**Background**

Data-centre operators link switches up to 100 m apart over installed 12-fibre multimode cords. They need a 40G QSFP+ SR4 optical transceiver: a hot-pluggable module that turns four 10.3 Gb/s electrical lanes into 850 nm light, and four lanes of light back into signals. Technicians unplug the cord and swap modules from the aisle while the switch runs.

The maker builds fibre-optic modules. Its powered alignment stations are the bottleneck, so each module may have only one alignment with the light on.

**Goals**

- 200,000 a year, at a factory cost of at most 28 US dollars, of which 3 for case, latch and port.
- 100 m on OM3 fibre; launch power −7.6 to +2.4 dBm a lane.
- Release with one finger, under 30 N, without tools. What the finger holds also draws the module out and bears 30 N, along the pull or against its stops.
- Stays latched under a 125 N pull.
- At most 45 g.
- Port closed against dust until use.

**Constraints**

- Cage to SFF-8436: section 18.35 × 8.5 mm, each within 0.1. Two sprung side flaps hold the module 29.6 mm ahead of its stop face; release must spread them to the module's width. The stop tab needs a recess 10.6 wide and 1.2 deep.
- Edge card 16.4 × 1.0 mm, 38 contacts at 0.8 pitch, its middle 2.75 mm below the label face. The host's connector needs 2 mm clear on each side of that middle.
- Nose outside the cage, port empty and release stowed: 20 mm long, 19 wide, 1.6 above the label face and 3.4 below the cooled face at most.
- MPO port to IEC 61754-7, with pins 0.7 mm at 4.6 pitch. The cord pushes inward with up to 12 N.
- 3.3 V, 1.5 W at most. The cage cools the face opposite the label, which runs from 0 to 70 °C; lasers stay below 85 °C.
- The host must still meet CISPR 32 Class A.

# The design

**What the cage and the cord leave free**

The cage fixes the section, the card, the stop and the latch points. The cord fixes the port. I choose what lies between them, and how the flaps are released. Four cases size the parts:

- a 125 N pull, or 63 N on each flap
- the cord's push of 12 N
- 30 N on the release, along the pull or against its stops
- 1.5 W inside a case whose cooled face is already at 70 °C

| Choice | Taken | Rejected | Why it loses |
|---|---|---|---|
| Release | Swinging bail that drives a slider | Flexible pull tab | It needs some 15 mm to grip beyond a nose that already uses 18.3 of 20 mm, and a return spring |
| Light path | Short fibre stub and a small lens block | One moulded light guide to the port | Its beams wander into the neighbouring lanes |
| Lasers and detectors | Bare dies under one lens block | Separate sealed transmitter and receiver | Two light-on alignments, and two packages to pay for |
| Shell | Two castings | Machined box | Machining time does not fit the 3 dollar share |
| Shell metal | Zinc | Cast aluminium | It wants walls of about 1 mm; the guard over the card has 0.75 mm of room |

**Turning the light down to the port**

The dies lie flat on the board, 2.45 mm above the port's axis. A lens row gathers the light, a 45° face turns it, and a second row focuses it into an 8 mm fibre stub that ends in the port. The path in plastic is 1.45 + 1.85 = 3.3 mm.

That length matters. Light from the edge of a 50 µm core, 0.45 mm from its lens, tilts by 0.025 / 0.45 / 1.57 = 0.035 rad in polycarbonate. Over 3.3 mm it shifts 0.12 mm. Over the 11.3 mm of a guide reaching the port it would shift 0.40 mm, and the lanes are 0.25 mm apart.

One block serves both directions, so one alignment does. Its 0.7 mm pegs have 0.15 mm of play all round in the board's holes for that.

**Keeping the cord's push off the glue**

The 12 N runs straight through stub and lens block into a cross wall of the body. The bearing band is 1.2 mm high and 8.6 − 3.3 = 5.3 mm wide, so the pressure is 12 / 6.4 = 1.9 MPa. The glue between block and board only holds the alignment.

**Releasing two flaps with one finger**

A pull on the module goes from the body's shoulders straight to the flaps; the slider is not in that path. The flaps lie in dips of the slider's arms, where about 0.5 mm of shoulder stands behind them.

Swinging the bail through 90° moves the slider 2.0 mm forward, with a hard stop at 2.1. Raised crests on the arms, 18.4 mm apart over their outsides, run under the flaps' ends. The bail's curved slots give the stroke in the first 56°; the remaining 34° is a dwell that keeps the slider out. With 10 N on the slider, the mean finger force before friction is 10 × 2.0 / (0.97 rad × 10 mm) = 2.1 N. A dimple clicking over a pip keeps the bail shut, at an estimated 5 N. The same slots drive the slider home, so no spring is needed.

In a straight 30 N pull each pivot pin carries 15 N at 1.05 mm: 15 × 1.05 / 0.098 mm³ = 160 MPa on a 1.0 mm core. Forcing the open bail is worse. The studs react with 30 × 10 / 3.6 = 83 N, and about 33 N falls on each pin, or 350 MPa. Annealed 304 would yield, so the pins depend on the hardening they get in cold forming; their drawing must call for a yield strength above 350 MPa.

**A guard in 0.75 mm of height**

The exposed card needs cover against handling. The connector's room ends 2 mm from the card's middle and the section ends at 2.75. The cover's tongue lies between 2.05 and 2.70, which makes it 0.65 mm thick. This settles zinc, which fills such a wall. It bears 220 MPa × 0.96 mm³ / 5.35 mm = 39 N across its tip.

Solid zinc in the cage's section would weigh 49.2 × 18.35 × 8.5 mm³ × 6.7 g/cm³ = 51 g, so both castings are cored out.

**Heat and radio noise**

The dies give off 0.6 + 0.5 + 0.06 = 1.16 W. The lens block covers them, so heat leaves through the board: by a soft pad to the cover, and by six rests, bedded in filled epoxy, to the cooled body. Even if all of it took the pad, the drop would be 1.16 × 1.15 / (5 W/mK × 66 mm²) = 4 K. I estimate the lasers at 84 °C.

A lip on the cover overlaps the seam inside. Its ribs bite into the body every 7 mm; a quarter wave at 10.3 GHz is 300 / 10.3 / 4 = 7.3 mm. A conductive gasket, squeezed 25%, closes the gap round the stub.

**Making 200,000 a year**

| Piece | Material | Process | What it asks of the shape |
|---|---|---|---|
| Body | Zinc, copper and nickel plated | Die casting with side and rear slides | 2° draft; grooves open to the sides |
| Cover | Same | Open-and-shut die; drilled and tapped | No undercuts; pin holes drilled afterwards |
| Slider | 304 strip, 0.4 mm | Progressive stamping | One thickness, 0.4 mm bend radius |
| Bail | 301 spring strip, 0.5 mm | Progressive stamping | Slots no narrower than the punch allows |
| Pivot pins, cam studs | 304 wire | Cold heading | Small, plain heads |
| Circuit board | FR-4, six layers | Etching, reflow, wire bonding | All parts on one face |
| Lens block | Polycarbonate | Precision moulding | A slide for the stub's side |
| Receptacle | PBT, 30% glass | Moulding | Windows that form the catches |
| Dust plug | TPE | Moulding | Hollow nose |
| Pads, gasket, label | Silicone, polyester | Steel-rule cutting | Plain outlines |

Bought parts are the board's soldered components (not in the model yet), the four dies, the fibre stub with its ground guide pins, and two M1.6 × 6 screws.

**Putting it together**

1. Reflow the board, then glue in the dies and bond their wires. Polycarbonate never sees the oven.
2. Glue the stub to the lens block, align the block on the board and glue it.
3. Slip gasket and receptacle over the stub.
4. Bed the board in the body with the lens block against its wall. Lay on the pads.
5. Hook the cover in at the rear, swing it down and drive the two screws at the nose.
6. Join bail and slider with the studs, and weld these in. Push the latch on from the front and press in the pivot pins.
7. Test, then add label and dust plug.

**Check against the brief**

| Target | Verdict |
|---|---|
| Cost, 28 and 3 dollars | Not costed; cast shells, stamped latch, bare dies and one lens block serve it, but quotes must settle it before release |
| One light-on alignment | Met; one, of the lens block on the board |
| Reach and launch power | To be tested |
| Release under 30 N | To be tested; the detent may vary from 2.4 to 8.6 N |
| 30 N on the bail | To be tested, above all against the open stop |
| 125 N latched | To be tested |
| 45 g | Met, 40 g |
| Port closed against dust | Met by a plug 0.2 mm larger than the port |
| Section within 0.1 | Met as drawn, 18.35 × 8.5; plating leaves 0.07 for the castings' tolerances. These and the 18.4 over the slider's crests are to be gauged on first parts |
| Latch and stop | Met; 29.6, recess 15 × 1.5 where 10.6 × 1.2 is needed |
| Card | Size met, 16.4 × 1.0; the contacts are left to the board's layout, where 19 a side span 14.4 between centres, and must be staggered in length for hot plugging |
| Connector's 2 mm | Missed at the limits; 2.037 after plating leaves only 0.037 for tolerances, and a board 0.1 too thick takes 0.05 |
| Nose | Met; 18.3 of 20 long, 18.8 of 19 wide, 1.4 of 1.6 above, 3.0 of 3.4 below |
| MPO port, 12 N push | Pins met, 0.699 at 4.6; 1.9 MPa on the lens block, whose polycarbonate yields near 60, but its creep when warm is to be tested for lost light |
| 1.5 W | To be tested; 0.34 W remains beside the dies |
| 0 to 70 °C, lasers below 85 °C | To be tested; about 1 K in hand |
| CISPR 32 | To be tested |

Four weak spots remain. The lasers have almost no thermal margin; copper-filled vias under the dies, or a driver that draws less, must widen it before release. The tongue has 0.037 mm over the connector's room, and only guards the card; it must lose 0.1 mm from below, which leaves it 28 N. The bail cannot swing while a cord is plugged in. Nothing is hermetic; the glued rim of the lens block alone keeps dust from the dies, and their life in damp heat has yet to be tested.

design.py (build123d, millimetres) builds the pieces and their assembly, and ends with product, the parts list, where each made piece names the folder of its shop programs. Its other words: bodies: what moves as one, the first standing still; joins: how the copies of a body hold; joints: a tree, each at 0 in the pose drawn; holds_by: the pair that keeps a setting, or hand, or load; loose: taken away before the rest moves; flexible: thin and springy; stops: copies that meet at the end of a range; followers: pushed along until they touch; cables: drawn only; order: each copy with the way it comes from, and how far; show: about six seconds of the product at work; stands: false if it is held, hung or bolted down; mounted: what a wall, door or bench holds; pushed: stays until it is moved on; part_of: the larger machine; yearly: how many are made in a year; spec: the ratings, loads, sizes and flows of such a product; turn: leaves its place by turning; tools: tool points with their payload.

FILE: design.py
"""40G QSFP+ SR4 optical transceiver with a cam bail. It lies label side up, optical port toward -x."""
from math import atan2, degrees, hypot, radians, tan

from build123d import *


# QSFP+ module, SFF-8436; x = 0 is the nose's shoulder
WIDTH, HEIGHT, NOSE_DROP = 18.35, 8.5, 3.0
SIDE, SINK_Z, LABEL_Z = WIDTH / 2, NOSE_DROP, NOSE_DROP + HEIGHT
STOP_X = 49.2  # stop face; the standard asks 48.2 or more from the nose
TIP_X, CARD_X, LATCH_X, WALL_X = STOP_X + 4.2, STOP_X + 2.5, STOP_X - 29.6, STOP_X - 3.2
CARD_W, CARD_T, CARD_BEVEL = 16.4, 1.0, 0.3
BACK_Z = LABEL_Z - 2.25  # the board's face toward the cover
CHIP_Z = BACK_Z - CARD_T  # its face that carries the parts
STOP_W, STOP_DEPTH = 15.0, 1.5  # recess for the cage's stop tab
CONNECTOR_ROOM = 2.05  # from the card's middle to the tongue; the host's QSFP+ connector asks 2 or more

# MPO port, IEC 61754-7, and MT ferrule, IEC 61754-5
AXIS_Z, FERRULE_X, CATCH = 5.8, -7.5, 8.3
PORT_W, PORT_H, KEY_W, KEY_H, PORT_LEAD = 8.7, 5.1, 3.1, 0.85, 0.6
MOUTH_W, MOUTH_H = 12.7, 7.9
STUB_L, STUB, STUB_FLANGE = 8.0, (6.4, 2.5), (7.0, 3.0, 2.0)
GUIDE_D, GUIDE_HOLE, GUIDE_PITCH, GUIDE_L, GUIDE_DEPTH = 0.699, 0.7, 4.6, 12.0, 1.5
GUIDE_RELIEF = 0.3  # room behind the pins' ends, so that the stub seats on its face
FIBRE_D, FIBRE_PITCH = 0.125, 0.25
FIBRES = [(n + 2.5) * FIBRE_PITCH for n in range(4)]  # the four lit fibres on each side of the middle

# Castings
DRAFT, CRUSH, WEDGE = 2, 0.04, 10  # the cover's toes and seam ribs are wedges that bite into the body
FRONT_X, SKIRT_X, NOSE_X, POST_X = -17.9, -15.0, -10.2, 43.9
SEAM_Z, NOSE_Z, FLANGE_Z, LEDGE_Z, GROOVE_Z = 10.0, 12.8, 5.2, 2.7, 4.1
CHEEK_Y, CHEEK_LOW, CHEEK_TOP = 7.9, 3.9, AXIS_Z + MOUTH_H / 2
GROOVE_Y, POCKET_Y, SHOULDER_LEAD = 8.65, 8.05, (0.3, 0.15)
NOTCH_X, NOTCH_Z = 22.8, (5.5, 8.1)
LUG_X, LUG_Z = (3.0, 7.2), [(GROOVE_Z, 5.5), (6.9, 7.9), (9.2, SEAM_Z)]
TAB_X, TAB_Y, TAB_Z = (-3.9, -0.9), 8.5, 8.5
RECESS_X, RECESS_W, RECESS_DEPTH = (1.7, 16.4), 13.6, 0.3
LABEL_X, LABEL_W, LABEL_T = (17.4, 43.0), 15.0, 0.1
LID_X, TONGUE_X, TONGUE_W, TONGUE_STEP = 45.0, 51.4, 13.6, 0.05
TONGUE_Z = CHIP_Z + CARD_T / 2 + CONNECTOR_ROOM, LABEL_Z - TONGUE_STEP
WINDOW_AT, WINDOW = (50.6, 6.1), (2.2, 1.6)
NAIL_NOTCH = 1.1, 8.0  # behind the bail's bar
FLOOR_Z, INSIDE_Y, ROOF_Z, VAULT_Z = 3.9, 7.0, 10.4, 11.6  # inside of the shell
HOOK_Y, HOOK_Z = 8.1, (9.6, 10.7)  # slots in the rear posts that take the cover's toes
LIP_Y, SEAM_RIBS = (6.2, 7.13), range(3, 39, 7)  # the cover's lip inside the seam; its ribs stand a quarter wave apart
SEATS_X, SEAT_L, SEAT_Y, RIB_L = (21.0, 40.0), 3.4, 6.1, 1.2  # board seats and locating ribs
RESTS_X, REST_L, REST_Y, BOND = (1.0, 4.2, 7.4), 1.6, 4.7, 0.05  # the board is bedded on these in epoxy, where the optics put it
SCREW_X, SCREW_Y, SCREW_Z, SCREW_D, SCREW_L, THREAD_L, TAP_DRILL = -3.1, 5.3, 3.0, 1.6, 6.0, 4.0, 1.25

# Latch
SHEET, BEND_R, BAIL_T, BAIL_R = 0.4, 0.4, 0.5, 2.0
PLAY, CUT_PLAY = 0.1, 0.2  # at cast and moulded faces, at punched edges
STROKE, SWING, REACH = 2.1, 90, 2.4  # before the pins are in, the arms drop over the lugs at REACH from home
PIVOT_X, PIVOT_Z = -15.0, 10.8
PIN_D, PIN_HOLE, KNURL_D, PIN_GRIP, PIN_PLAY = 1.2, 1.0, 1.1, 2.5, 0.2  # the heads stay inside the QSFP+ nose's width of 19
PIN_HEAD = 1.7, 0.2  # wide enough to hold the bail over a punched hole's play
STUD_AT, STUD_D, STUD_L, STUD_HEAD = (-0.7, -2.3), 1.1, 1.3, (2.0, 0.3)  # from the pivot
KNEE_ANGLE, SLIT_AT, SLIT = -85, (1.4, -2.5), (0.6, 2.0)  # cam slot; its slit is as wide as a punch needs
DIMPLE_AT, DIMPLE_D, DIMPLE_H = (2.7, -5.3), 0.5, 0.25
PIP_AT, PIP_D, PIP_H, PIP_SLOPE = (2.0, -5.65), 0.5, 0.5, 30  # the dimple climbs 0.15 over it
EYE_D, CAM_W = PIN_D + CUT_PLAY, STUD_D + CUT_PLAY
YOKE_X, YOKE_Z, YOKE_Y = (-18.3, -10.6), 12.9, CHEEK_Y + PLAY + SHEET
TIE_Y, TIE_NOTCH = 2.5, 0.6  # notches in the yoke's edge, where it left the strip
BAIL_Y, BAR_X, BAR_Z = YOKE_Y + PLAY + BAIL_T, (-2.3, -0.1), -10.5
ARM_Y, ARM_Z, ARM_END, TIP_Z, TIP_END = 9.15, (4.6, SEAM_Z - CUT_PLAY), 19.3, (5.7, 7.9), 22.3
DIP_X, DIP_Y, CREST_X, TIP_Y, END_Y = LATCH_X + 0.25, POCKET_Y + SHEET, (20.8, 21.7), 9.2, 8.85
ARM_SET = 1  # degrees by which an arm is bent further in than it sits
EAR_X, EAR_Z, TRACK_Y = (ARM_END - 1, ARM_END), 10.5, (7.9, 8.7)  # an ear on each arm runs in a track under the cover
GATE_X = EAR_X[0] - REACH - CUT_PLAY, EAR_X[1] - REACH + PLAY  # the ear's way into its track
SLOT_X, SLOT_Z = (2.1, LUG_X[1] + REACH), (6.7, 8.1)
PIN_WAY = PIVOT_X, PIVOT_X + STROKE - CUT_PLAY / 2  # the slot's end on the pin is the slider's outer stop
TAB_WAY = TAB_X[0] - CUT_PLAY, TAB_X[1] + REACH
# an arm's mid-plane in plan: jog out to the body's side, dip for the cage's flap, raised tip whose end turns in
ARM_PATH = [(x, y - SHEET / 2) for x, y in [
    (YOKE_X[0], YOKE_Y), (-10.1, YOKE_Y), (-8.6, ARM_Y), (13.0, ARM_Y), (DIP_X, DIP_Y),
    (CREST_X[0], TIP_Y), (CREST_X[1], TIP_Y), (TIP_END, END_Y)]]
# outlines as (x, z, corner radius), from one end of the bend round to the other; the bail's cheek lies about the pivot
ARM_OUTLINE = [
    (YOKE_X[0], 9.6, 1), (-16.0, 6.9, 0.8), (-9.6, 6.9, 0.5), (-9.6, ARM_Z[0], 0.3),
    (-7.9, ARM_Z[0], 0.3), (-5.3, 3.1, 0.3), (-4.4, ARM_Z[0], 0.3),
    (SLOT_X[0], ARM_Z[0], 0.2), (SLOT_X[0], 5.7, 0.3), (SLOT_X[1], 5.7, 0.3), (SLOT_X[1], ARM_Z[0], 0.2),
    (ARM_END, ARM_Z[0], 0.3), (ARM_END, TIP_Z[0], 0.2), (TIP_END, TIP_Z[0], 0.3),
    (TIP_END, TIP_Z[1], 0.3), (ARM_END, TIP_Z[1], 0.2), (ARM_END, EAR_Z, 0.2), (EAR_X[0], EAR_Z, 0.2), (EAR_X[0], ARM_Z[1], 0.2),
    (SLOT_X[1], ARM_Z[1], 0.2), (SLOT_X[1], 9.0, 0.3), (TAB_WAY[1], 9.0, 0.2), (TAB_WAY[1], 8.3, 0.2),
    (TAB_WAY[0], 8.3, 0.2), (TAB_WAY[0], ARM_Z[1], 0.3), (YOKE_X[1], ARM_Z[1], 0.4)]
CHEEK_OUTLINE = [
    (BAR_X[0], -6.5, 2), (-1.9, 1.6, 1), (2.1, 1.6, 1.5), (4.5, -2.3, 1), (4.5, -6.9, 0.8), (3.0, -6.9, 0.5),
    (2.5, -6.3, 0.5), (0.8, -6.3, 0.8), (BAR_X[1], -7.6, 0.5)]

# Optics and board
COLLAR_X, COLLAR_W, COLLAR_H, COLLAR_R = (FERRULE_X - 0.5, FERRULE_X + 0.95), 14.6, 9.0, 1.5  # the receptacle's flange
PORT_END, STUB_FIT = FERRULE_X + 0.1, 0.05  # the port's floor closes round the stub and centres it
GUIDE_WAY_L, LATCH_ARM_H, BARB_Y, BARB_L = 5.5, 2.0, 4.25, 1.7
LATCH_ARM_Y = 4.85, 5.6, 5.8  # inside; outside at the tip and at the root
GASKET, GASKET_T, SQUEEZE = (11.4, 7.5), 1.0, 0.25
GASKET_HOLE = STUB[0] - 0.1, STUB[1] - 0.1  # it grips the stub
BULKHEAD_X, PASSAGE = COLLAR_X[1] + GASKET_T - SQUEEZE, (STUB[0] + 0.3, STUB[1] + 0.3)
STUB_END, LENS_X, LENS_W, LENS_STEP, MIRROR_W, DIE_X = FERRULE_X + STUB_L, (0, 6.5), 8.6, 0.8, 3.3, 2.4
THRUST_X, THRUST_H = DIE_X + LENS_STEP, 1.2  # band about the port's axis, where a wall of the body takes the cord's push
LENS_R, LENS_SAG, LENS_RECESS = 0.25, 0.03, 0.45  # dies and fibres lie at the lenses' focus
DIE, PEG_AT, PEG_D, PEG_HOLE = (0.3, 1.0, 0.15), (0.5, 2.3), 0.7, 1.0
CHIP_AT, CHIP = (3.65, 1.1), (1.6, 1.8, 0.25)  # bare dies, 0.3 from the arrays
DIE_ROOM_X, DIE_ROOM_W = (1.2, 5.3), 6.2
BOARD_X, BOARD_W, CARD_ROOT_X = -1.0, 13.9, WALL_X + 0.35
PADS_X, PAD, PAD_T = (RESTS_X[1], SEATS_X[-1]), (6.0, 11.0), 1.5  # under the cover: one cools the dies, one holds the card's end on its seats

# Dust plug, about the port's axis
GRIP_X, GRIP_W, GRIP_Z, GRIP_LIP = -23.7, 6.5, (-2.6, 0.7), (1.6, 0.2)

UP = (Align.CENTER, Align.CENTER, Align.MIN)
CUT = Mode.SUBTRACT


def outline(points, mode=Mode.ADD):
    """A polygon of (u, v) or (u, v, corner radius)."""
    with BuildSketch() as s:
        Polygon(*[p[:2] for p in points], align=None)
        for u, v, radius in (p for p in points if len(p) == 3):
            fillet(s.vertices().sort_by_distance((u, v, 0))[0], radius)
    add(s.sketch, mode=mode)


def span(u, v, radius=0, mode=Mode.ADD):
    """A rectangle from u[0] to u[1] and from v[0] to v[1]."""
    size = abs(u[1] - u[0]), abs(v[1] - v[0])
    with Locations((sum(u) / 2, sum(v) / 2)):
        RectangleRounded(*size, radius, mode=mode) if radius else Rectangle(*size, mode=mode)


def about(middle, size):
    return middle - size / 2, middle + size / 2


def level(z):
    return Plane.XY.offset(z)


def side(y):
    """Upright plane y from the middle, on the near side; it looks outward."""
    return Plane.XZ.offset(y)


def both_sides():
    """Keeps the near half and mirrors it."""
    split(bisect_by=Plane.XZ)
    mirror(about=Plane.XZ)


def lean(depth):
    return depth * tan(radians(DRAFT))


def gasket_lead(way):
    """Chamfers a casting's half of the bulkhead, which wedges past the gasket."""
    with BuildSketch(Plane.XZ) as s:
        outline([(BULKHEAD_X, AXIS_Z), (BULKHEAD_X + 0.4, AXIS_Z), (BULKHEAD_X, AXIS_Z + way * 0.6)][::way])
    extrude(s.sketch, amount=INSIDE_Y, mode=CUT)


BODY_OUTLINE = [
    (FRONT_X, CHEEK_LOW), (SKIRT_X, CHEEK_LOW), (SKIRT_X, 0, 0.8), (-lean(SINK_Z), 0, 0.6), (0, SINK_Z, 0.3),
    (TIP_X, SINK_Z, 0.5), (TIP_X, FLANGE_Z), (WALL_X + lean(3), FLANGE_Z, 0.3), (WALL_X - lean(3), LABEL_Z, 0.5),
    (POST_X, LABEL_Z), (POST_X, SEAM_Z), (NOSE_X + 0.3, SEAM_Z), (NOSE_X + 0.3, CHEEK_TOP), (FRONT_X, CHEEK_TOP)]


def make_body():
    mouth_z, well_z = AXIS_Z - MOUTH_H / 2, AXIS_Z - COLLAR_H / 2 - 0.3
    with BuildPart() as p:
        with BuildSketch(Plane.XZ):
            outline(BODY_OUTLINE)
        extrude(amount=SIDE)
        rim = p.faces().sort_by(Axis.Y)[0].edges().filter_by(Axis.X)
        chamfer(rim.filter_by_position(Axis.Z, SINK_Z, SINK_Z) + rim.filter_by_position(Axis.Z, LABEL_Z, LABEL_Z), 0.25)
        # bed of the slider, with the latch pocket and the notch for the arm's tip
        with BuildPart(mode=CUT):
            with BuildSketch(Plane.XZ):
                outline([(FRONT_X, LEDGE_Z), (NOSE_X, LEDGE_Z), (NOSE_X, 4.4), (-9.9, 4.4), (-5.6, 1.9), (-4.3, GROOVE_Z),
                         (LATCH_X, GROOVE_Z), (LATCH_X, NOTCH_Z[0]), (NOTCH_X, NOTCH_Z[0], 0.3), (NOTCH_X, NOTCH_Z[1], 0.3),
                         (LATCH_X, NOTCH_Z[1]), (LATCH_X, NOSE_Z), (FRONT_X, NOSE_Z)])
            extrude(amount=SIDE)
            with BuildSketch():
                outline([(FRONT_X, -SIDE), (NOTCH_X, -SIDE), (NOTCH_X, -POCKET_Y), (17.0, -POCKET_Y), (10.6, -GROOVE_Y),
                         (-8.3, -GROOVE_Y), (-9.9, -CHEEK_Y), (FRONT_X, -CHEEK_Y)])
            extrude(amount=NOSE_Z, mode=Mode.INTERSECT)
        # ramped lugs that guide the arm and meet the cage's grounding fingers
        for low, high in LUG_Z:
            with BuildSketch(level(low)):
                outline([(LUG_X[0], -GROOVE_Y), (LUG_X[0] + 0.5, -SIDE), (LUG_X[1] - 0.3, -SIDE), (LUG_X[1], -GROOVE_Y)])
            extrude(amount=high - low)
        with BuildSketch(side(CHEEK_Y)):  # detent pip
            with Locations((PIVOT_X + PIP_AT[0], PIVOT_Z + PIP_AT[1])):
                Circle(PIP_D / 2 + PIP_H / tan(radians(PIP_SLOPE)))
        extrude(amount=PIP_H, taper=90 - PIP_SLOPE)
        with BuildSketch(level(GROOVE_Z)):  # lead on the latch shoulder, which a lifted flap rides up
            outline([(LATCH_X, SHOULDER_LEAD[1] - SIDE), (LATCH_X, -SIDE), (LATCH_X + SHOULDER_LEAD[0], -SIDE)])
        extrude(amount=SEAM_Z - GROOVE_Z, mode=CUT)
        with BuildSketch():  # notch for a fingernail
            span(about(SKIRT_X, 2 * NAIL_NOTCH[0]), about(0, NAIL_NOTCH[1]), 0.5)
        extrude(amount=mouth_z, mode=CUT)
        with BuildSketch(side(TAB_Y - 0.05)):  # seat of the cover's tab
            span((TAB_X[0] - PLAY, TAB_X[1] + PLAY), (TAB_Z - PLAY, SEAM_Z))
        extrude(amount=1, mode=CUT)
        with BuildSketch(side(CHEEK_Y - 0.4)):  # way of the cam stud's head
            room = STUD_HEAD[0] / 2 + 0.4
            span((FRONT_X - 2, PIVOT_X + STUD_AT[0] + room), (PIVOT_Z + STUD_AT[1] - room, NOSE_Z), room)
        extrude(amount=1, mode=CUT)
        with BuildSketch(Plane.YZ.offset(LATCH_X)):  # seam groove
            outline([(-SIDE, SEAM_Z - 0.25), (0.25 - SIDE, SEAM_Z), (-SIDE, SEAM_Z)])
        extrude(amount=POST_X - LATCH_X, mode=CUT)
        # trough, mouth of the port, well for the receptacle's flange
        for z, x, y in [(FLOOR_Z, (BULKHEAD_X + 1, 44.6), INSIDE_Y), (CHIP_Z - 0.25, (POST_X - 1, TIP_X), INSIDE_Y + 0.15),
                        (mouth_z, (FRONT_X - 1, COLLAR_X[0] + 0.5), MOUTH_W / 2), (mouth_z - 0.55, (SKIRT_X, COLLAR_X[1]), 2.75),
                        (well_z, (COLLAR_X[0], BULKHEAD_X), COLLAR_W / 2 + 0.2), (well_z, (-4.6, -1.4), 2.5),
                        (AXIS_Z - PASSAGE[1] / 2, (COLLAR_X[1], 0), PASSAGE[0] / 2), (AXIS_Z, (COLLAR_X[1], 0), INSIDE_Y)]:
            with BuildPart(mode=CUT) as pocket:
                with BuildSketch(level(z)):
                    span(x, (-y, y), 0.4)
                extrude(amount=NOSE_Z - z, taper=-DRAFT)
                if z < FLOOR_Z:
                    fillet(pocket.edges().group_by(Axis.Z)[0], 0.3)
        # screw boss, wall behind the lens block, and the board's rests and seats
        wall_y, thrust_x = -INSIDE_Y - 0.5, THRUST_X - lean(LENS_STEP - THRUST_H / 2)
        standing = [(AXIS_Z, (BULKHEAD_X + 0.5, -1.2), (-INSIDE_Y - 0.4, -3.7)),
                    (AXIS_Z + THRUST_H / 2, (thrust_x, thrust_x + REST_L), (wall_y, 1)),
                    *[(CHIP_Z - BOND, about(x, REST_L), (wall_y, -REST_Y)) for x in RESTS_X],
                    *[(CHIP_Z, about(x, SEAT_L), (wall_y, -SEAT_Y)) for x in SEATS_X]]
        for z, x, y in standing:
            with BuildSketch(level(z)):
                span(x, y, 0.3)
            extrude(amount=FLOOR_Z - z, taper=-DRAFT)
        with BuildSketch(level(BACK_Z)):  # rib in the board's notch
            span(about(SEATS_X[-1], RIB_L), (wall_y - 0.2, -SEAT_Y - 0.3), 0.5)
        extrude(amount=-CARD_T, taper=-DRAFT)
        # ribs under and beside the receptacle's flange
        for z, x, y in [(AXIS_Z - COLLAR_H / 2, (COLLAR_X[0] - 0.3, COLLAR_X[1]), (-5.5, -4.0)),
                        (AXIS_Z, (COLLAR_X[0] - 0.4, COLLAR_X[1]), (-CHEEK_Y + 0.1, -COLLAR_W / 2 - lean(COLLAR_H / 2 - COLLAR_R)))]:
            with BuildSketch(level(z)):
                span(x, y, 0.15)
            extrude(amount=well_z - z, taper=-DRAFT)
        gasket_lead(-1)
        with BuildSketch(Plane.YZ.offset(POST_X)):  # slot under the hook
            span((-HOOK_Y, 0), HOOK_Z)
        extrude(amount=3, mode=CUT)
        with BuildSketch(level(SINK_Z)):  # stop recess
            span((STOP_X, TIP_X + 1), about(0, STOP_W), 0.5)
        extrude(amount=STOP_DEPTH, mode=CUT)
        with BuildSketch(level(SINK_Z)):  # viewing window
            with Locations((WINDOW_AT[0], -WINDOW_AT[1])):
                SlotOverall(*WINDOW)
        extrude(amount=FLANGE_Z - SINK_Z, mode=CUT)
        with Locations((SCREW_X, -SCREW_Y)):  # cored screw hole
            Cone(1.9, 1.75, SCREW_Z, align=UP, mode=CUT)
            Cone(1.1, 0.9, AXIS_Z, align=UP, mode=CUT)
        both_sides()
        floor = p.edges().filter_by_position(Axis.Z, *about(FLOOR_Z, 0.02))
        fillet(floor.filter_by_position(Axis.X, BOARD_X, WALL_X), 0.3)
    return p.part

def make_cover(drilled=True):
    shoulder, slope, lip_z = 0.25, tan(radians(WEDGE)), BACK_Z + PLAY
    with BuildPart() as p:
        with BuildSketch(Plane.YZ.offset(-1)):  # lid, with a rounded shoulder along each edge
            outline([(0, SEAM_Z), (0, LABEL_Z), (-7.9, LABEL_Z), (-8.4, LABEL_Z - shoulder),
                     (0.03 - SIDE, LABEL_Z - shoulder, 0.45), (-SIDE, SEAM_Z)])
        extrude(amount=POST_X + 0.8)
        with BuildSketch(level(SEAM_Z)):  # nose block
            span((NOSE_X, 0), about(0, WIDTH))
        extrude(amount=NOSE_Z - SEAM_Z - shoulder, taper=1)
        fillet(p.edges().group_by(Axis.Z)[-1], 0.35)
        with BuildSketch(level(NOSE_Z - shoulder)):
            span((NOSE_X + 0.45, -0.45), about(0, WIDTH - 1.6), 0.7)
        extrude(amount=shoulder, taper=55)
        with BuildPart() as roof:  # roof of the port, under the yoke; it lies on the body's cheeks and holds the pivot pins
            with BuildSketch(level(CHEEK_TOP)):
                span((FRONT_X, NOSE_X + 0.2), about(0, 2 * CHEEK_Y))
            extrude(amount=YOKE_Z - SHEET - CUT_PLAY - CHEEK_TOP, taper=1)
            fillet(roof.edges().group_by(Axis.Z)[-1].filter_by(Axis.X), 0.3)
        with BuildSketch(level(CHEEK_TOP)):
            span((NOSE_X - 1, COLLAR_X[0]), about(0, MOUTH_W + 0.3), 0.3)
        extrude(amount=1, taper=1)
        with BuildSketch(level(SEAM_Z)):  # rear end between the posts
            span((POST_X - 1, LID_X), about(0, 2 * INSIDE_Y), 0.3)
        extrude(amount=LABEL_Z - SEAM_Z, taper=1)
        with BuildSketch(Plane.XZ):  # toe, a wedge under the hook's edge
            outline([(POST_X - 1, SEAM_Z), (LID_X, SEAM_Z), *[(x, HOOK_Z[1] + CRUSH - slope * (x - POST_X)) for x in (LID_X, POST_X - 1)]])
        extrude(amount=HOOK_Y - PLAY)
        with BuildSketch(level(TONGUE_Z[0])):  # tongue over the card's edge
            span((POST_X - 1, TONGUE_X), about(0, TONGUE_W), 0.8)
        extrude(amount=TONGUE_Z[1] - TONGUE_Z[0])
        with BuildSketch(level(SEAM_Z)):  # side tab
            span(TAB_X, (-SIDE, -TAB_Y))
        extrude(amount=TAB_Z - SEAM_Z)
        with BuildSketch(level(LABEL_Z)):  # shallow recess
            span(RECESS_X, about(0, RECESS_W), 1.6)
        extrude(amount=-RECESS_DEPTH, taper=60, mode=CUT)
        with BuildSketch(level(LABEL_Z)):
            span((LABEL_X[0] - PLAY, LABEL_X[1] + PLAY), about(0, LABEL_W + 2 * PLAY), 1.4)
        extrude(amount=-LABEL_T, mode=CUT)
        # inside: hollows, then bulkhead, rear wall that props the tongue, seam lip, rib on the receptacle, and screw boss
        for z, x, y in [(ROOF_Z, (COLLAR_X[0], POST_X), INSIDE_Y), (VAULT_Z, (BULKHEAD_X + 1.6, -1.2), INSIDE_Y + 0.4)]:
            with BuildPart(mode=CUT) as hollow:
                with BuildSketch(level(z)):
                    span(x, (-y, y), 0.4)
                extrude(amount=CHEEK_TOP - z, taper=-DRAFT)
                if z == VAULT_Z:
                    fillet(hollow.edges().group_by(Axis.Z)[-1], 0.3)
        hanging = [(AXIS_Z, ROOF_Z, (BULKHEAD_X + lean(ROOF_Z - AXIS_Z), BULKHEAD_X + 1.3), about(0, 2 * INSIDE_Y - 0.2)),
                   (BACK_Z + 0.25, TONGUE_Z[0], (POST_X + 0.1, WALL_X), about(0, TONGUE_W - 0.2)),
                   (lip_z, ROOF_Z, (BOARD_X, POST_X + 0.5), (-LIP_Y[1], -LIP_Y[0])),
                   (AXIS_Z + COLLAR_H / 2, ROOF_Z, (COLLAR_X[0] - 0.3, COLLAR_X[1]), (-5.5, -4.0))]
        for low, high, x, y in hanging:
            with BuildSketch(level(low)):
                span(x, y, 0.2)
            extrude(amount=high - low, taper=-DRAFT)
        with Locations(*[(x, 0.5 - INSIDE_Y - lean(SEAM_Z - FLOOR_Z) - CRUSH, lip_z) for x in SEAM_RIBS]):  # seam ribs
            Cone(0.5 - slope * (SEAM_Z - lip_z), 0.5 + slope * (ROOF_Z - SEAM_Z), ROOF_Z - lip_z, align=UP)
        with BuildSketch(level(EAR_Z + CUT_PLAY)):  # track of the arm's ear, and its gate
            span((GATE_X[0], ARM_END + 2 * CUT_PLAY), (-TRACK_Y[1], -TRACK_Y[0]))
            span(GATE_X, (-SIDE - 1, -TRACK_Y[0]))
        extrude(amount=SEAM_Z - EAR_Z - CUT_PLAY, taper=-DRAFT, mode=CUT)
        with Locations((SCREW_X, -SCREW_Y, AXIS_Z)):
            Cone(1.6, 1.6 + lean(VAULT_Z - AXIS_Z), VAULT_Z - AXIS_Z, align=UP)
            if drilled:
                Cylinder(SCREW_D / 2, THREAD_L, align=UP, mode=CUT)
                Cylinder(TAP_DRILL / 2, THREAD_L + 1, align=UP, mode=CUT)
        with BuildSketch(level(AXIS_Z)):  # passage for the ferrule stub
            span((BULKHEAD_X - 1, BULKHEAD_X + 1.5), about(0, PASSAGE[0]))
        extrude(amount=PASSAGE[1] / 2, mode=CUT)
        gasket_lead(1)
        if drilled:  # the pin bottoms in its hole, which sets the bail's end play
            with BuildSketch(side(CHEEK_Y)):
                with Locations((PIVOT_X, PIVOT_Z)):
                    Circle(PIN_HOLE / 2)
            extrude(amount=-PIN_GRIP, mode=CUT)
        both_sides()
    return p.part


def channel(half_width, web_z, end_z, thickness, radius):
    """Half of a bent U, as a section across x: its web's outside lies at web_z."""
    inner_z = web_z + (thickness if end_z > web_z else -thickness)
    outline([(0, web_z), (-half_width, web_z, radius + thickness), (-half_width, end_z), (thickness - half_width, end_z),
             (thickness - half_width, inner_z, radius), (0, inner_z)])


def make_slider():
    bend_z = YOKE_Z - SHEET - BEND_R
    with BuildPart() as p:
        with BuildSketch():  # the arm in plan
            with BuildLine():
                FilletPolyline(*[(x, -y) for x, y in ARM_PATH], radius=BEND_R + SHEET / 2)
                offset(amount=SHEET / 2)
            make_face()
        extrude(amount=bend_z)
        with BuildSketch(Plane.XZ):  # the arm from the side
            outline([(YOKE_X[0], bend_z), *ARM_OUTLINE, (YOKE_X[1], bend_z)])
            span(SLOT_X, SLOT_Z, 0.4, CUT)
            SlotCenterPoint((sum(PIN_WAY) / 2, PIVOT_Z), (PIN_WAY[1], PIVOT_Z), EYE_D, mode=CUT)
            with Locations((PIVOT_X + STUD_AT[0], PIVOT_Z + STUD_AT[1])):
                Circle(STUD_D / 2, mode=CUT)
        extrude(amount=WIDTH, mode=Mode.INTERSECT)
        with BuildSketch(Plane.YZ.offset(YOKE_X[0])):  # yoke
            channel(YOKE_Y, YOKE_Z, bend_z - PLAY, SHEET, BEND_R)
        extrude(amount=YOKE_X[1] - YOKE_X[0])
        with Locations((YOKE_X[1], -TIE_Y, YOKE_Z - SHEET)):
            Cylinder(TIE_NOTCH / 2, SHEET, align=UP, mode=CUT)
        mirror(about=Plane.XZ)
    return p.part


def cam_slot():
    """The stud's way in the bail, about the pivot: a ramp that gives the stroke, then a dwell."""
    x, z = STUD_AT[0] - STROKE, STUD_AT[1]
    radius, end = hypot(x, z), degrees(atan2(z, x)) + SWING
    with BuildSketch() as s:
        with BuildLine(mode=Mode.PRIVATE):
            dwell = CenterArc((0, 0), radius, KNEE_ANGLE, end - KNEE_ANGLE)
            ramp = Line(STUD_AT, dwell @ 0)
        SlotArc(dwell, CAM_W)
        SlotCenterPoint(ramp @ 0.5, ramp @ 0, CAM_W)
        with Locations(SLIT_AT):
            SlotOverall(SLIT[1], SLIT[0], rotation=90)
    return s.sketch


def make_bail():
    slot, bend_z = cam_slot(), BAR_Z + BAIL_T + BAIL_R
    with BuildPart() as p:
        with BuildSketch(side(BAIL_Y)):  # cheek
            outline([(BAR_X[0], bend_z), *CHEEK_OUTLINE, (BAR_X[1], bend_z)][::-1])
            Circle(EYE_D / 2, mode=CUT)
            add(slot, mode=CUT)
        extrude(amount=-BAIL_T)
        for y, mode in [(BAIL_Y - BAIL_T, Mode.ADD), (BAIL_Y, CUT)]:  # detent dimple
            with BuildSketch(side(y)):
                with Locations(DIMPLE_AT):
                    Circle(DIMPLE_D / 2 + DIMPLE_H)
            extrude(amount=-DIMPLE_H, taper=45, mode=mode)
        fillet(p.faces().sort_by(Axis.Y)[-1].edges(), BAIL_T / 2)
        with BuildSketch(Plane.YZ.offset(BAR_X[0])):  # finger bar
            channel(BAIL_Y, BAR_Z, bend_z + PLAY, BAIL_T, BAIL_R)
        extrude(amount=BAR_X[1] - BAR_X[0])
        mirror(about=Plane.XZ)
    return p.part


def turned(profile):
    with BuildPart() as p:
        with BuildSketch(Plane.XZ):
            outline(profile)
        revolve(axis=Axis.Z)
    return p.part


PIN_NECK = BAIL_Y - CHEEK_Y + PIN_PLAY
PIN_PROFILE = [(0, -PIN_GRIP), (PIN_HOLE / 2 - 0.05, -PIN_GRIP), (KNURL_D / 2, 0.15 - PIN_GRIP), (KNURL_D / 2, 0),
               (PIN_D / 2, 0), (PIN_D / 2, PIN_NECK), (PIN_HEAD[0] / 2, PIN_NECK),
               (PIN_HEAD[0] / 2, PIN_NECK + PIN_HEAD[1], 0.15), (0, PIN_NECK + PIN_HEAD[1])]


def make_pivot_pin():
    """Shoulder pin; the crests of its knurled shank cut into the cover."""
    return turned(PIN_PROFILE)


STUD_PROFILE = [(0, -STUD_L), (STUD_D / 2 - 0.1, -STUD_L), (STUD_D / 2, 0.1 - STUD_L), (STUD_D / 2, 0), (STUD_HEAD[0] / 2, 0),
                (STUD_HEAD[0] / 2, STUD_HEAD[1], 0.1), (0, STUD_HEAD[1])]


def make_cam_stud():
    # it fills its hole, and its head is laser welded to the inside of the slider
    return turned(STUD_PROFILE)


def port_core():
    """The plug's room in the receptacle, about the port's axis: housing and key, each with a lead-in."""
    mouth_x = COLLAR_X[0] - GUIDE_WAY_L
    with BuildPart() as p:
        for width, z, radius in [(PORT_W, about(0, PORT_H), 0.4), (KEY_W, (-PORT_H / 2 - KEY_H, 0), 0.2)]:
            for x, flare in [(PORT_END, 0.5), (mouth_x + PORT_LEAD, 45)]:
                with BuildSketch(Plane.YZ.offset(x)):
                    span(about(0, width), z, radius)
                extrude(amount=mouth_x - x, taper=-flare)
    return p.part


def catch_cores():
    """The room for the plug's latch ridges, through windows in the flange."""
    catch_x, inside, back_x = FERRULE_X - CATCH, LATCH_ARM_Y[0], COLLAR_X[1] + 0.5
    with BuildPart() as p:
        with BuildSketch():  # the catch faces lean 45 degrees: they let go once the plug's sleeve is drawn off the arms
            outline([(back_x, inside - 0.75), (back_x, inside + 0.1), (catch_x + 0.2, inside, 0.2), (catch_x - 0.45, inside - 0.65)])
        extrude(amount=LATCH_ARM_H / 2 + 0.2, both=True)
        mirror(about=Plane.XZ)
    return p.part


def make_receptacle():
    port, catches, tip_x, root = port_core(), catch_cores(), FERRULE_X - CATCH - BARB_L, Plane.YZ.offset(COLLAR_X[0])
    crown_x, foot_x = COLLAR_X[1] + lean(COLLAR_H / 2), COLLAR_X[0] - lean((COLLAR_H - LATCH_ARM_H) / 2)
    with BuildPart() as p:
        with BuildSketch(root):
            RectangleRounded(COLLAR_W, COLLAR_H, COLLAR_R)
        extrude(amount=crown_x - COLLAR_X[0])
        with BuildSketch(Plane.XZ):  # its back follows the castings' draft, so that the gasket is squeezed evenly
            outline([(COLLAR_X[1], -COLLAR_H / 2), (BULKHEAD_X, -COLLAR_H / 2), (BULKHEAD_X, COLLAR_H / 2), (COLLAR_X[1], COLLAR_H / 2), (crown_x, 0)])
        extrude(amount=COLLAR_W, mode=CUT)
        # guide channels above and below the arms, and the roof of the key slot
        for y, z in [(5.4, (1.8, 3.7)), (5.4, (-3.7, -1.8)), (2.6, (-4.4, -2.8))]:
            with BuildSketch(root):
                span((-y, y), z, 0.4)
            extrude(amount=-GUIDE_WAY_L, taper=0.5)
        add(port, mode=CUT)
        with BuildSketch(root):  # latch arm
            span((PLAY - COLLAR_W / 2, 0.05 - BARB_Y), about(0, LATCH_ARM_H + 0.15))
        extrude(amount=tip_x - COLLAR_X[0], taper=0.5)
        with BuildSketch():  # its tapered back with a foot that bears on the body, and the lead-in of its barb
            outline([(tip_x, -LATCH_ARM_Y[1]), (tip_x, -COLLAR_W / 2), (foot_x, -COLLAR_W / 2), (foot_x, -LATCH_ARM_Y[2], 0.5)])
            outline([(tip_x, -LATCH_ARM_Y[0] - 0.1), (tip_x + 1.1, 0.1 - BARB_Y), (tip_x, 0.1 - BARB_Y)])
        extrude(amount=LATCH_ARM_H, both=True, mode=CUT)
        add(catches, mode=CUT)
        with BuildSketch(Plane.YZ.offset(PORT_END)):  # bore for the stub
            Rectangle(STUB[0] + 2 * STUB_FIT, STUB[1] + 2 * STUB_FIT)
        extrude(amount=crown_x - PORT_END, taper=-DRAFT, mode=CUT)
        both_sides()
    return p.part


def guide_holes(x, depth):
    with BuildSketch(Plane.YZ.offset(x)) as s:
        with GridLocations(GUIDE_PITCH, 0, 2, 1):
            Circle(GUIDE_HOLE / 2)
    extrude(s.sketch, amount=depth, mode=CUT)


def make_ferrule_stub():
    """MT ferrule, IEC 61754-5, about the port's axis. Its fibres carry the light from the port to the lenses."""
    with BuildPart() as p:
        with BuildSketch(Plane.YZ.offset(STUB_END)):
            Rectangle(*STUB_FLANGE[:2])
        extrude(amount=-STUB_FLANGE[2])
        with BuildSketch(Plane.YZ.offset(FERRULE_X)):
            Rectangle(*STUB)
        extrude(amount=STUB_L)
        with BuildSketch(Plane.YZ.offset(FERRULE_X)):
            with GridLocations(FIBRE_PITCH, 0, 12, 1):
                Circle(FIBRE_D / 2)
        extrude(amount=STUB_L, mode=CUT)
        guide_holes(FERRULE_X, STUB_L)
    return p.part


SHELF_Z = STUB_FLANGE[1] / 2 + 0.05


def make_lens_block():
    """About the port's axis. A 45 degree face turns the light between two rows of lenses."""
    low, foot, room = -STUB_FLANGE[1] / 2, CHIP_Z - AXIS_Z, DIE[2] + LENS_RECESS
    with BuildPart() as p:
        with BuildSketch(Plane.XZ):
            outline([(STUB_END, low), (THRUST_X - 0.4, low), (THRUST_X - lean(LENS_STEP + THRUST_H / 2), -THRUST_H / 2), (THRUST_X, LENS_STEP),
                     (LENS_X[1], LENS_STEP), (LENS_X[1], foot), (LENS_X[0], foot), (LENS_X[0], SHELF_Z), (STUB_END, SHELF_Z)])
        extrude(amount=LENS_W / 2, both=True)
        with BuildSketch(Plane.XZ):  # air behind the reflecting face
            outline([(DIE_X - LENS_STEP, -LENS_STEP), (DIE_X - LENS_STEP - 0.1, low), (THRUST_X + 1, low), (THRUST_X, LENS_STEP)])
        extrude(amount=MIRROR_W / 2, both=True, mode=CUT)
        with BuildSketch(level(foot)):  # sealed room for the four dies, their wires and capacitors
            span(DIE_ROOM_X, about(0, DIE_ROOM_W), 0.2)
        extrude(amount=-room, mode=CUT)
        with BuildSketch(Plane.YZ.offset(STUB_END)):  # air gap before the fibres
            RectangleRounded(MIRROR_W, 1.0, 0.2)
        extrude(amount=LENS_RECESS, mode=CUT)
        lit = [s * y for y in FIBRES for s in (1, -1)]
        with Locations(*[(STUB_END + LENS_RECESS + LENS_R - LENS_SAG, y, 0) for y in lit]):
            Sphere(LENS_R)
        with Locations(*[(DIE_X, y, foot - room - LENS_R + LENS_SAG) for y in lit]):
            Sphere(LENS_R, rotation=(0, 90, 0))
        guide_holes(STUB_END, GUIDE_DEPTH + GUIDE_RELIEF)
        with Locations(*[(PEG_AT[0], s * PEG_AT[1], foot) for s in (1, -1)]):  # pegs with play, to align it with the lasers lit
            Cylinder(PEG_D / 2, 0.8, align=UP)
    return p.part


def make_dust_plug():
    """About the port's axis. Its nose and key are a little larger than the port, and its rim seals on the port's floor."""
    catch_x, (lip_l, lip_h) = FERRULE_X - CATCH, GRIP_LIP
    stop_x, tip_x = catch_x - BARB_L, PORT_END + 0.05
    with BuildPart() as p:
        # nose, neck behind the barbs and stop flange
        for x, width, height in [((catch_x, tip_x), PORT_W + 0.2, PORT_H + 0.2), ((stop_x, catch_x), 2 * BARB_Y - 0.1, PORT_H + 0.2),
                                 ((stop_x - 0.7, stop_x), 11.4, 5.8)]:
            with BuildSketch(Plane.YZ.offset(x[0])):
                RectangleRounded(width, height, 0.6)
            extrude(amount=x[1] - x[0])
        with BuildSketch(Plane.YZ.offset(catch_x)):  # key
            span(about(0, KEY_W + 0.2), (-PORT_H / 2 - KEY_H - 0.1, 0), 0.4)
        extrude(amount=tip_x - catch_x)
        chamfer(p.faces().sort_by(Axis.X)[-1].edges(), 0.3)
        with BuildSketch(Plane.YZ.offset(tip_x)):  # hollow over the fibre ends and guide pins
            RectangleRounded(STUB[0] + 0.4, STUB[1] + 0.4, 0.3)
        extrude(amount=-8, taper=1, mode=CUT)
        with BuildSketch(Plane.XZ):  # grip with a lip
            outline([(stop_x - 0.5, GRIP_Z[0]), (stop_x - 0.5, GRIP_Z[1]), (GRIP_X + lip_l, GRIP_Z[1]),
                     (GRIP_X + lip_l, GRIP_Z[1] + lip_h), (GRIP_X, GRIP_Z[1] + lip_h, 0.3), (GRIP_X, GRIP_Z[0], 0.3)])
        extrude(amount=GRIP_W / 2, both=True)
    return p.part


def board_outline():
    edge, rib = BOARD_W / 2, about(SEATS_X[-1], RIB_L + 0.4)
    half = [(BOARD_X, edge, 0.5), (rib[0], edge), (rib[0], SEAT_Y + 0.2, 0.5), (rib[1], SEAT_Y + 0.2, 0.5), (rib[1], edge),
            (CARD_ROOT_X, edge, 0.5), (CARD_ROOT_X, CARD_W / 2), (CARD_X, CARD_W / 2, 0.4)]
    with BuildSketch() as s:
        outline([(x, -y, *r) for x, y, *r in half] + half[::-1])
    return s.sketch


def make_circuit_board():
    plan = board_outline()
    with BuildPart() as p:
        extrude(plan, amount=CARD_T)
        with Locations(*[(PEG_AT[0], s * PEG_AT[1]) for s in (1, -1)]):
            Cylinder(PEG_HOLE / 2, CARD_T, align=UP, mode=CUT)
        with BuildSketch(Plane.XZ):  # lead-in bevels of the card's edge
            for z, way in [(0, 1), (CARD_T, -1)]:
                outline([(CARD_X - CARD_BEVEL, z), (CARD_X, z), (CARD_X, z + way * CARD_BEVEL)][::way])
        extrude(amount=CARD_W, both=True, mode=CUT)
    return p.part


def plate(size, radius, thickness, hole=None):
    with BuildPart() as p:
        with BuildSketch():
            RectangleRounded(*size, radius)
            if hole:
                Rectangle(*hole, mode=CUT)
        extrude(amount=thickness)
    return p.part


LABEL, LABEL_R, CORNER_R = (LABEL_X[1] - LABEL_X[0], LABEL_W), 1.3, 0.6


def make_label():
    return plate(LABEL, LABEL_R, LABEL_T)


def make_thermal_pad():
    return plate(PAD, CORNER_R, PAD_T)


def make_emi_gasket():
    return plate(GASKET, CORNER_R, GASKET_T, GASKET_HOLE)


def make_chip(size):
    return plate(size[:2], 0.05, size[2])

def make_guide_pin():
    r = GUIDE_D / 2
    return turned([(0, 0), (r, 0), (r, GUIDE_L - 0.6), (0.1, GUIDE_L), (0, GUIDE_L)])


def make_screw():
    """ISO 7045 pan head."""
    r = SCREW_D / 2
    with BuildPart() as p:
        add(turned([(0, -SCREW_L), (r - 0.2, -SCREW_L), (r, 0.2 - SCREW_L), (r, 0), (1.6, 0), (1.6, 1.3, 0.7), (0, 1.3)]))
        with BuildSketch(level(1.3)):
            Rectangle(1.6, 0.4)
            Rectangle(0.4, 1.6)
        extrude(amount=-0.8, mode=CUT)
    return p.part


if __name__ == "__main__":
    pin, stud, guide, screw, pad = make_pivot_pin(), make_cam_stud(), make_guide_pin(), make_screw(), make_thermal_pad()
    on_axis, die_y, flip = Location((0, 0, AXIS_Z)), sum(FIBRES) / 4, (180, 0, 0)
    assembly = Compound(children=[
        Location() * make_body(),  # Body-1
        Location() * make_cover(),  # Cover-1
        Location() * make_slider(),  # Slider-1
        Location((PIVOT_X, 0, PIVOT_Z)) * make_bail(),  # Bail-1
        *[Location((PIVOT_X, s * CHEEK_Y, PIVOT_Z), (-90 * s, 0, 0)) * pin for s in (-1, 1)],  # Pivot pin
        *[Location((PIVOT_X + STUD_AT[0], s * (YOKE_Y - SHEET), PIVOT_Z + STUD_AT[1]), (90 * s, 0, 0)) * stud for s in (-1, 1)],  # Cam stud
        *[Location((SCREW_X, s * SCREW_Y, SCREW_Z), flip) * screw for s in (-1, 1)],  # Screw
        Location((0, 0, BACK_Z), flip) * make_circuit_board(),  # Circuit board-1
        Location((DIE_X, -die_y, CHIP_Z), flip) * make_chip(DIE),  # Laser array-1
        Location((DIE_X, die_y, CHIP_Z), flip) * make_chip(DIE),
        Location((CHIP_AT[0], -CHIP_AT[1], CHIP_Z), flip) * make_chip(CHIP),  # Laser driver-1
        Location((CHIP_AT[0], CHIP_AT[1], CHIP_Z), flip) * make_chip(CHIP),  # Receiver amplifier-1
        *[Location((x, 0, (BACK_Z + ROOF_Z - PAD_T) / 2)) * pad for x in PADS_X],  # Thermal pad
        on_axis * make_lens_block(),  # Lens block-1
        on_axis * make_ferrule_stub(),  # Ferrule stub-1
        *[Location((STUB_END + GUIDE_DEPTH, s * GUIDE_PITCH / 2, AXIS_Z), (0, -90, 0)) * guide for s in (-1, 1)],  # Guide pin
        Location((COLLAR_X[1] + lean(COLLAR_H / 4) - SQUEEZE / 2, 0, AXIS_Z), (90, 90, 0)) * make_emi_gasket(),  # EMI gasket-1
        on_axis * make_receptacle(),  # Receptacle-1
        on_axis * make_dust_plug(),  # Dust plug-1
        Location((sum(LABEL_X) / 2, 0, LABEL_Z - LABEL_T)) * make_label(),  # Label-1
    ])

PINNED_STUB = "male MT ferrule stub, 12 fibres 50/125, 6.4 x 2.5 x 8, both ends polished, with two ground guide pins 0.699 x 12 fitted"
product = {
    "name": "40G QSFP+ SR4 optical transceiver",
    "yearly": 200000,
    "pieces": {
        "Body": {"folder": "body", "material": "zinc", "finish": "nickel"},
        "Cover": {"folder": "cover", "material": "zinc", "finish": "nickel"},
        "Slider": {"folder": "slider", "material": "stainless steel 304", "finish": "stainless steel", "flexible": True},  # quarter-hard strip
        "Bail": {"folder": "bail", "material": "stainless spring steel 301", "finish": "stainless steel"},  # stiff, but its cheeks spring aside at the detent
        "Pivot pin": {"folder": "pivot_pin", "material": "stainless steel 304", "finish": "stainless steel"},
        "Cam stud": {"folder": "cam_stud", "material": "stainless steel 304", "finish": "stainless steel"},
        "Circuit board": {"folder": "circuit_board", "material": "FR4", "finish": "green"},
        "Thermal pad": {"folder": "thermal_pad", "material": "silicone", "finish": "grey rubber"},  # very soft, ceramic filled, 5 W/mK
        "Lens block": {"folder": "lens_block", "material": "PC", "finish": "clear"},
        "EMI gasket": {"folder": "emi_gasket", "material": "silicone", "finish": "grey rubber"},  # soft, nickel-graphite filled
        "Receptacle": {"folder": "receptacle", "material": "PBT-GF30 V0", "finish": "black plastic"},
        "Dust plug": {"folder": "dust_plug", "material": "TPE", "finish": "black plastic"},
        "Label": {"folder": "label", "material": "PET", "finish": "white plastic"},
        "Screw": {"bought": "ISO7045 M1.6x6"},  # with a locking patch on the thread
        "Guide pin": {"bought": PINNED_STUB, "material": "stainless steel", "finish": "stainless steel", "grams": 0.04},
        "Ferrule stub": {"bought": PINNED_STUB, "material": "PPS-GF40", "finish": "black plastic", "grams": 0.25},
        "Laser array": {"bought": "VCSEL array 1 x 4, 850 nm, 10 Gb/s, bare die, 0.06 W", "material": "gallium arsenide", "finish": "dark grey plastic", "grams": 0.00024},
        "Photodiode array": {"bought": "PIN photodiode array 1 x 4, 850 nm, 10 Gb/s, bare die", "material": "gallium arsenide", "finish": "dark grey plastic", "grams": 0.00024},
        "Laser driver": {"bought": "VCSEL driver chip 4 x 10 Gb/s, bare die 1.6 x 1.8, 3.3 V 0.6 W", "material": "silicon", "finish": "dark grey plastic", "grams": 0.0017},
        "Receiver amplifier": {"bought": "transimpedance and limiting amplifier chip 4 x 10 Gb/s, bare die 1.6 x 1.8, 3.3 V 0.5 W", "material": "silicon", "finish": "dark grey plastic", "grams": 0.0017},
    },
    "bodies": {"frame": ["Body-1"], "bail": ["Bail-1"], "slider": ["Slider-1", "Cam stud-1", "Cam stud-2"], "plug": ["Dust plug-1"]},
    "joins": [
        *[[f"{die}-1", "Circuit board-1", "glue"] for die in ("Laser driver", "Receiver amplifier", "Laser array", "Photodiode array")],  # silver epoxy
        *[[f"Pivot pin-{n}", "Cover-1", "press"] for n in (1, 2)],
        *[[f"Cam stud-{n}", "Slider-1", "weld"] for n in (1, 2)],  # by laser, round the head
        ["Ferrule stub-1", "Lens block-1", "glue"], ["Lens block-1", "Circuit board-1", "glue"], ["Label-1", "Cover-1", "glue"],
        ["Circuit board-1", "Body-1", "glue"],  # alumina-filled epoxy of 1.5 W/mK on the rests, cured with the stub in its bore and the lens block against its wall
        *[[f"Thermal pad-{n}", "Circuit board-1", "glue"] for n in (1, 2)]],  # they cling by their own tack
    "cables": [  # gold bond wires, straight from each array to the chip beside it; the chips' aluminium wires to the board are left out
        {"d": 0.025, "finish": "gold", "through": [["frame", [DIE_X + DIE[0] / 3, s * y, CHIP_Z - DIE[2]], [1, 0, -2]],
                                                   ["frame", [CHIP_AT[0] - CHIP[0] / 2 + 0.1, s * y, CHIP_Z - CHIP[2]], [2, 0, 1]]]}
        for y in FIBRES for s in (1, -1)],
    "joints": [
        {"name": "plug", "type": "slide", "on": "frame", "moves": "plug", "at": [GRIP_X, 0, AXIS_Z], "axis": [-1, 0, 0], "range": [0, 22], "loose": True},
        {"name": "bail", "type": "hinge", "on": "frame", "moves": "bail", "at": [PIVOT_X, 0, PIVOT_Z], "axis": [0, 1, 0], "range": [0, SWING],
         "holds_by": ["Bail-1", "Body-1"]},
        {"name": "slider", "type": "slide", "on": "frame", "moves": "slider", "at": [PIVOT_X, 0, PIVOT_Z], "axis": [-1, 0, 0], "range": [0, STROKE]}],
    "followers": [{"joint": "slider", "between": [f"Cam stud-{n}", "Bail-1"], "pushed": True} for n in (1, 2)],
    "stops": [{"joint": "bail", "at": 0, "between": ["Bail-1", "Body-1"]},
              {"joint": "bail", "at": SWING, "between": ["Bail-1", "Cam stud-1"]},  # both studs share it
              {"joint": "slider", "at": STROKE, "between": ["Slider-1", "Pivot pin-1"]}],  # both pins share it
    "order": [
        {"group": "optic", "steps": [
            {"put": ["Lens block-1"]},
            {"put": ["Ferrule stub-1", "Guide pin-1", "Guide pin-2"], "from": [-1, 0, 0], "travel": 5}]},
        {"group": "engine", "steps": [
            {"put": ["Circuit board-1"]},
            {"put": ["Laser driver-1", "Receiver amplifier-1"], "from": [0, 0, -1], "travel": 5},
            {"put": ["Laser array-1", "Photodiode array-1"], "from": [0, 0, -1], "travel": 5},
            {"put": ["@optic"], "from": [0, 0, -1], "travel": 8},
            {"put": ["EMI gasket-1"], "from": [-1, 0, 0], "travel": 10},
            {"put": ["Receptacle-1"], "from": [-1, 0, 0], "travel": 10}]},
        {"group": "latch", "steps": [
            {"put": ["Slider-1"]},
            {"put": ["Bail-1"], "from": [0, 0, -1], "travel": 15},
            {"put": ["Cam stud-1"], "from": [0, 1, 0], "travel": 5},
            {"put": ["Cam stud-2"], "from": [0, -1, 0], "travel": 5}]},
        {"put": ["Body-1"]},
        {"put": ["@engine"], "from": [0, 0, 1], "travel": 20},
        {"put": ["Thermal pad-1", "Thermal pad-2"], "from": [0, 0, 1], "travel": 5},
        {"put": ["Cover-1"], "turn": {"at": [POST_X, 0, HOOK_Z[1]], "axis": [0, 1, 0], "angle": 6}, "path": [[-1.5, 0, 0], [0, 0, 15]]},
        {"put": ["Screw-1", "Screw-2"], "from": [0, 0, -1], "travel": 12},
        {"put": ["@latch"], "from": [-1, 0, 0], "travel": 45},
        {"put": ["Pivot pin-1"], "from": [0, -1, 0], "travel": 5},
        {"put": ["Pivot pin-2"], "from": [0, 1, 0], "travel": 5},
        {"put": ["Label-1"], "from": [0, 0, 1], "travel": 5},
        {"put": ["Dust plug-1"], "from": [-1, 0, 0], "travel": 15}],
    "show": [{"move": {"plug": 22}, "seconds": 1.2}, {"move": {"bail": SWING}, "seconds": 1.8},
             {"move": {"bail": 0}, "seconds": 1.8}, {"move": {"plug": 0}, "seconds": 1.2}],
    "stands": False, "mounted": ["Body-1"], "part_of": "network switch",
    "spec": {
        "mates": [["Body-1", "QSFP module"], ["Receptacle-1", "MPO adapter"], ["Ferrule stub-1", "MT ferrule"]],
        "swap": {"pull": [-1, 0, 0], "grip": "Bail-1", "release": "bail", "tools": False},
        "size": [TIP_X - GRIP_X, None, YOKE_Z], "grams": 40, "volts": 3.3, "watts": 1.5,
        "work": [{"drive": "bail", "by": "finger", "out": "slider", "travel": STROKE - PLAY, "newtons": 10}],
        "loads": [{"on": "Bail-1", "newtons": 30, "way": [0, 0, -1], "at": [PIVOT_X + sum(BAR_X) / 2, 0, PIVOT_Z + BAR_Z + BAIL_T]},  # extraction, along the bail
                  {"joint": "bail", "newtons": 30},  # a finger against its stops
                  {"on": "Body-1", "newtons": 125, "way": [-1, 0, 0], "at": [0, 0, SINK_Z / 2]},  # a pull on the nose, held by the cage's flaps
                  {"on": "Ferrule stub-1", "newtons": 11.8, "way": [1, 0, 0], "at": [FERRULE_X, 0, AXIS_Z]}]},  # the cord's spring
}
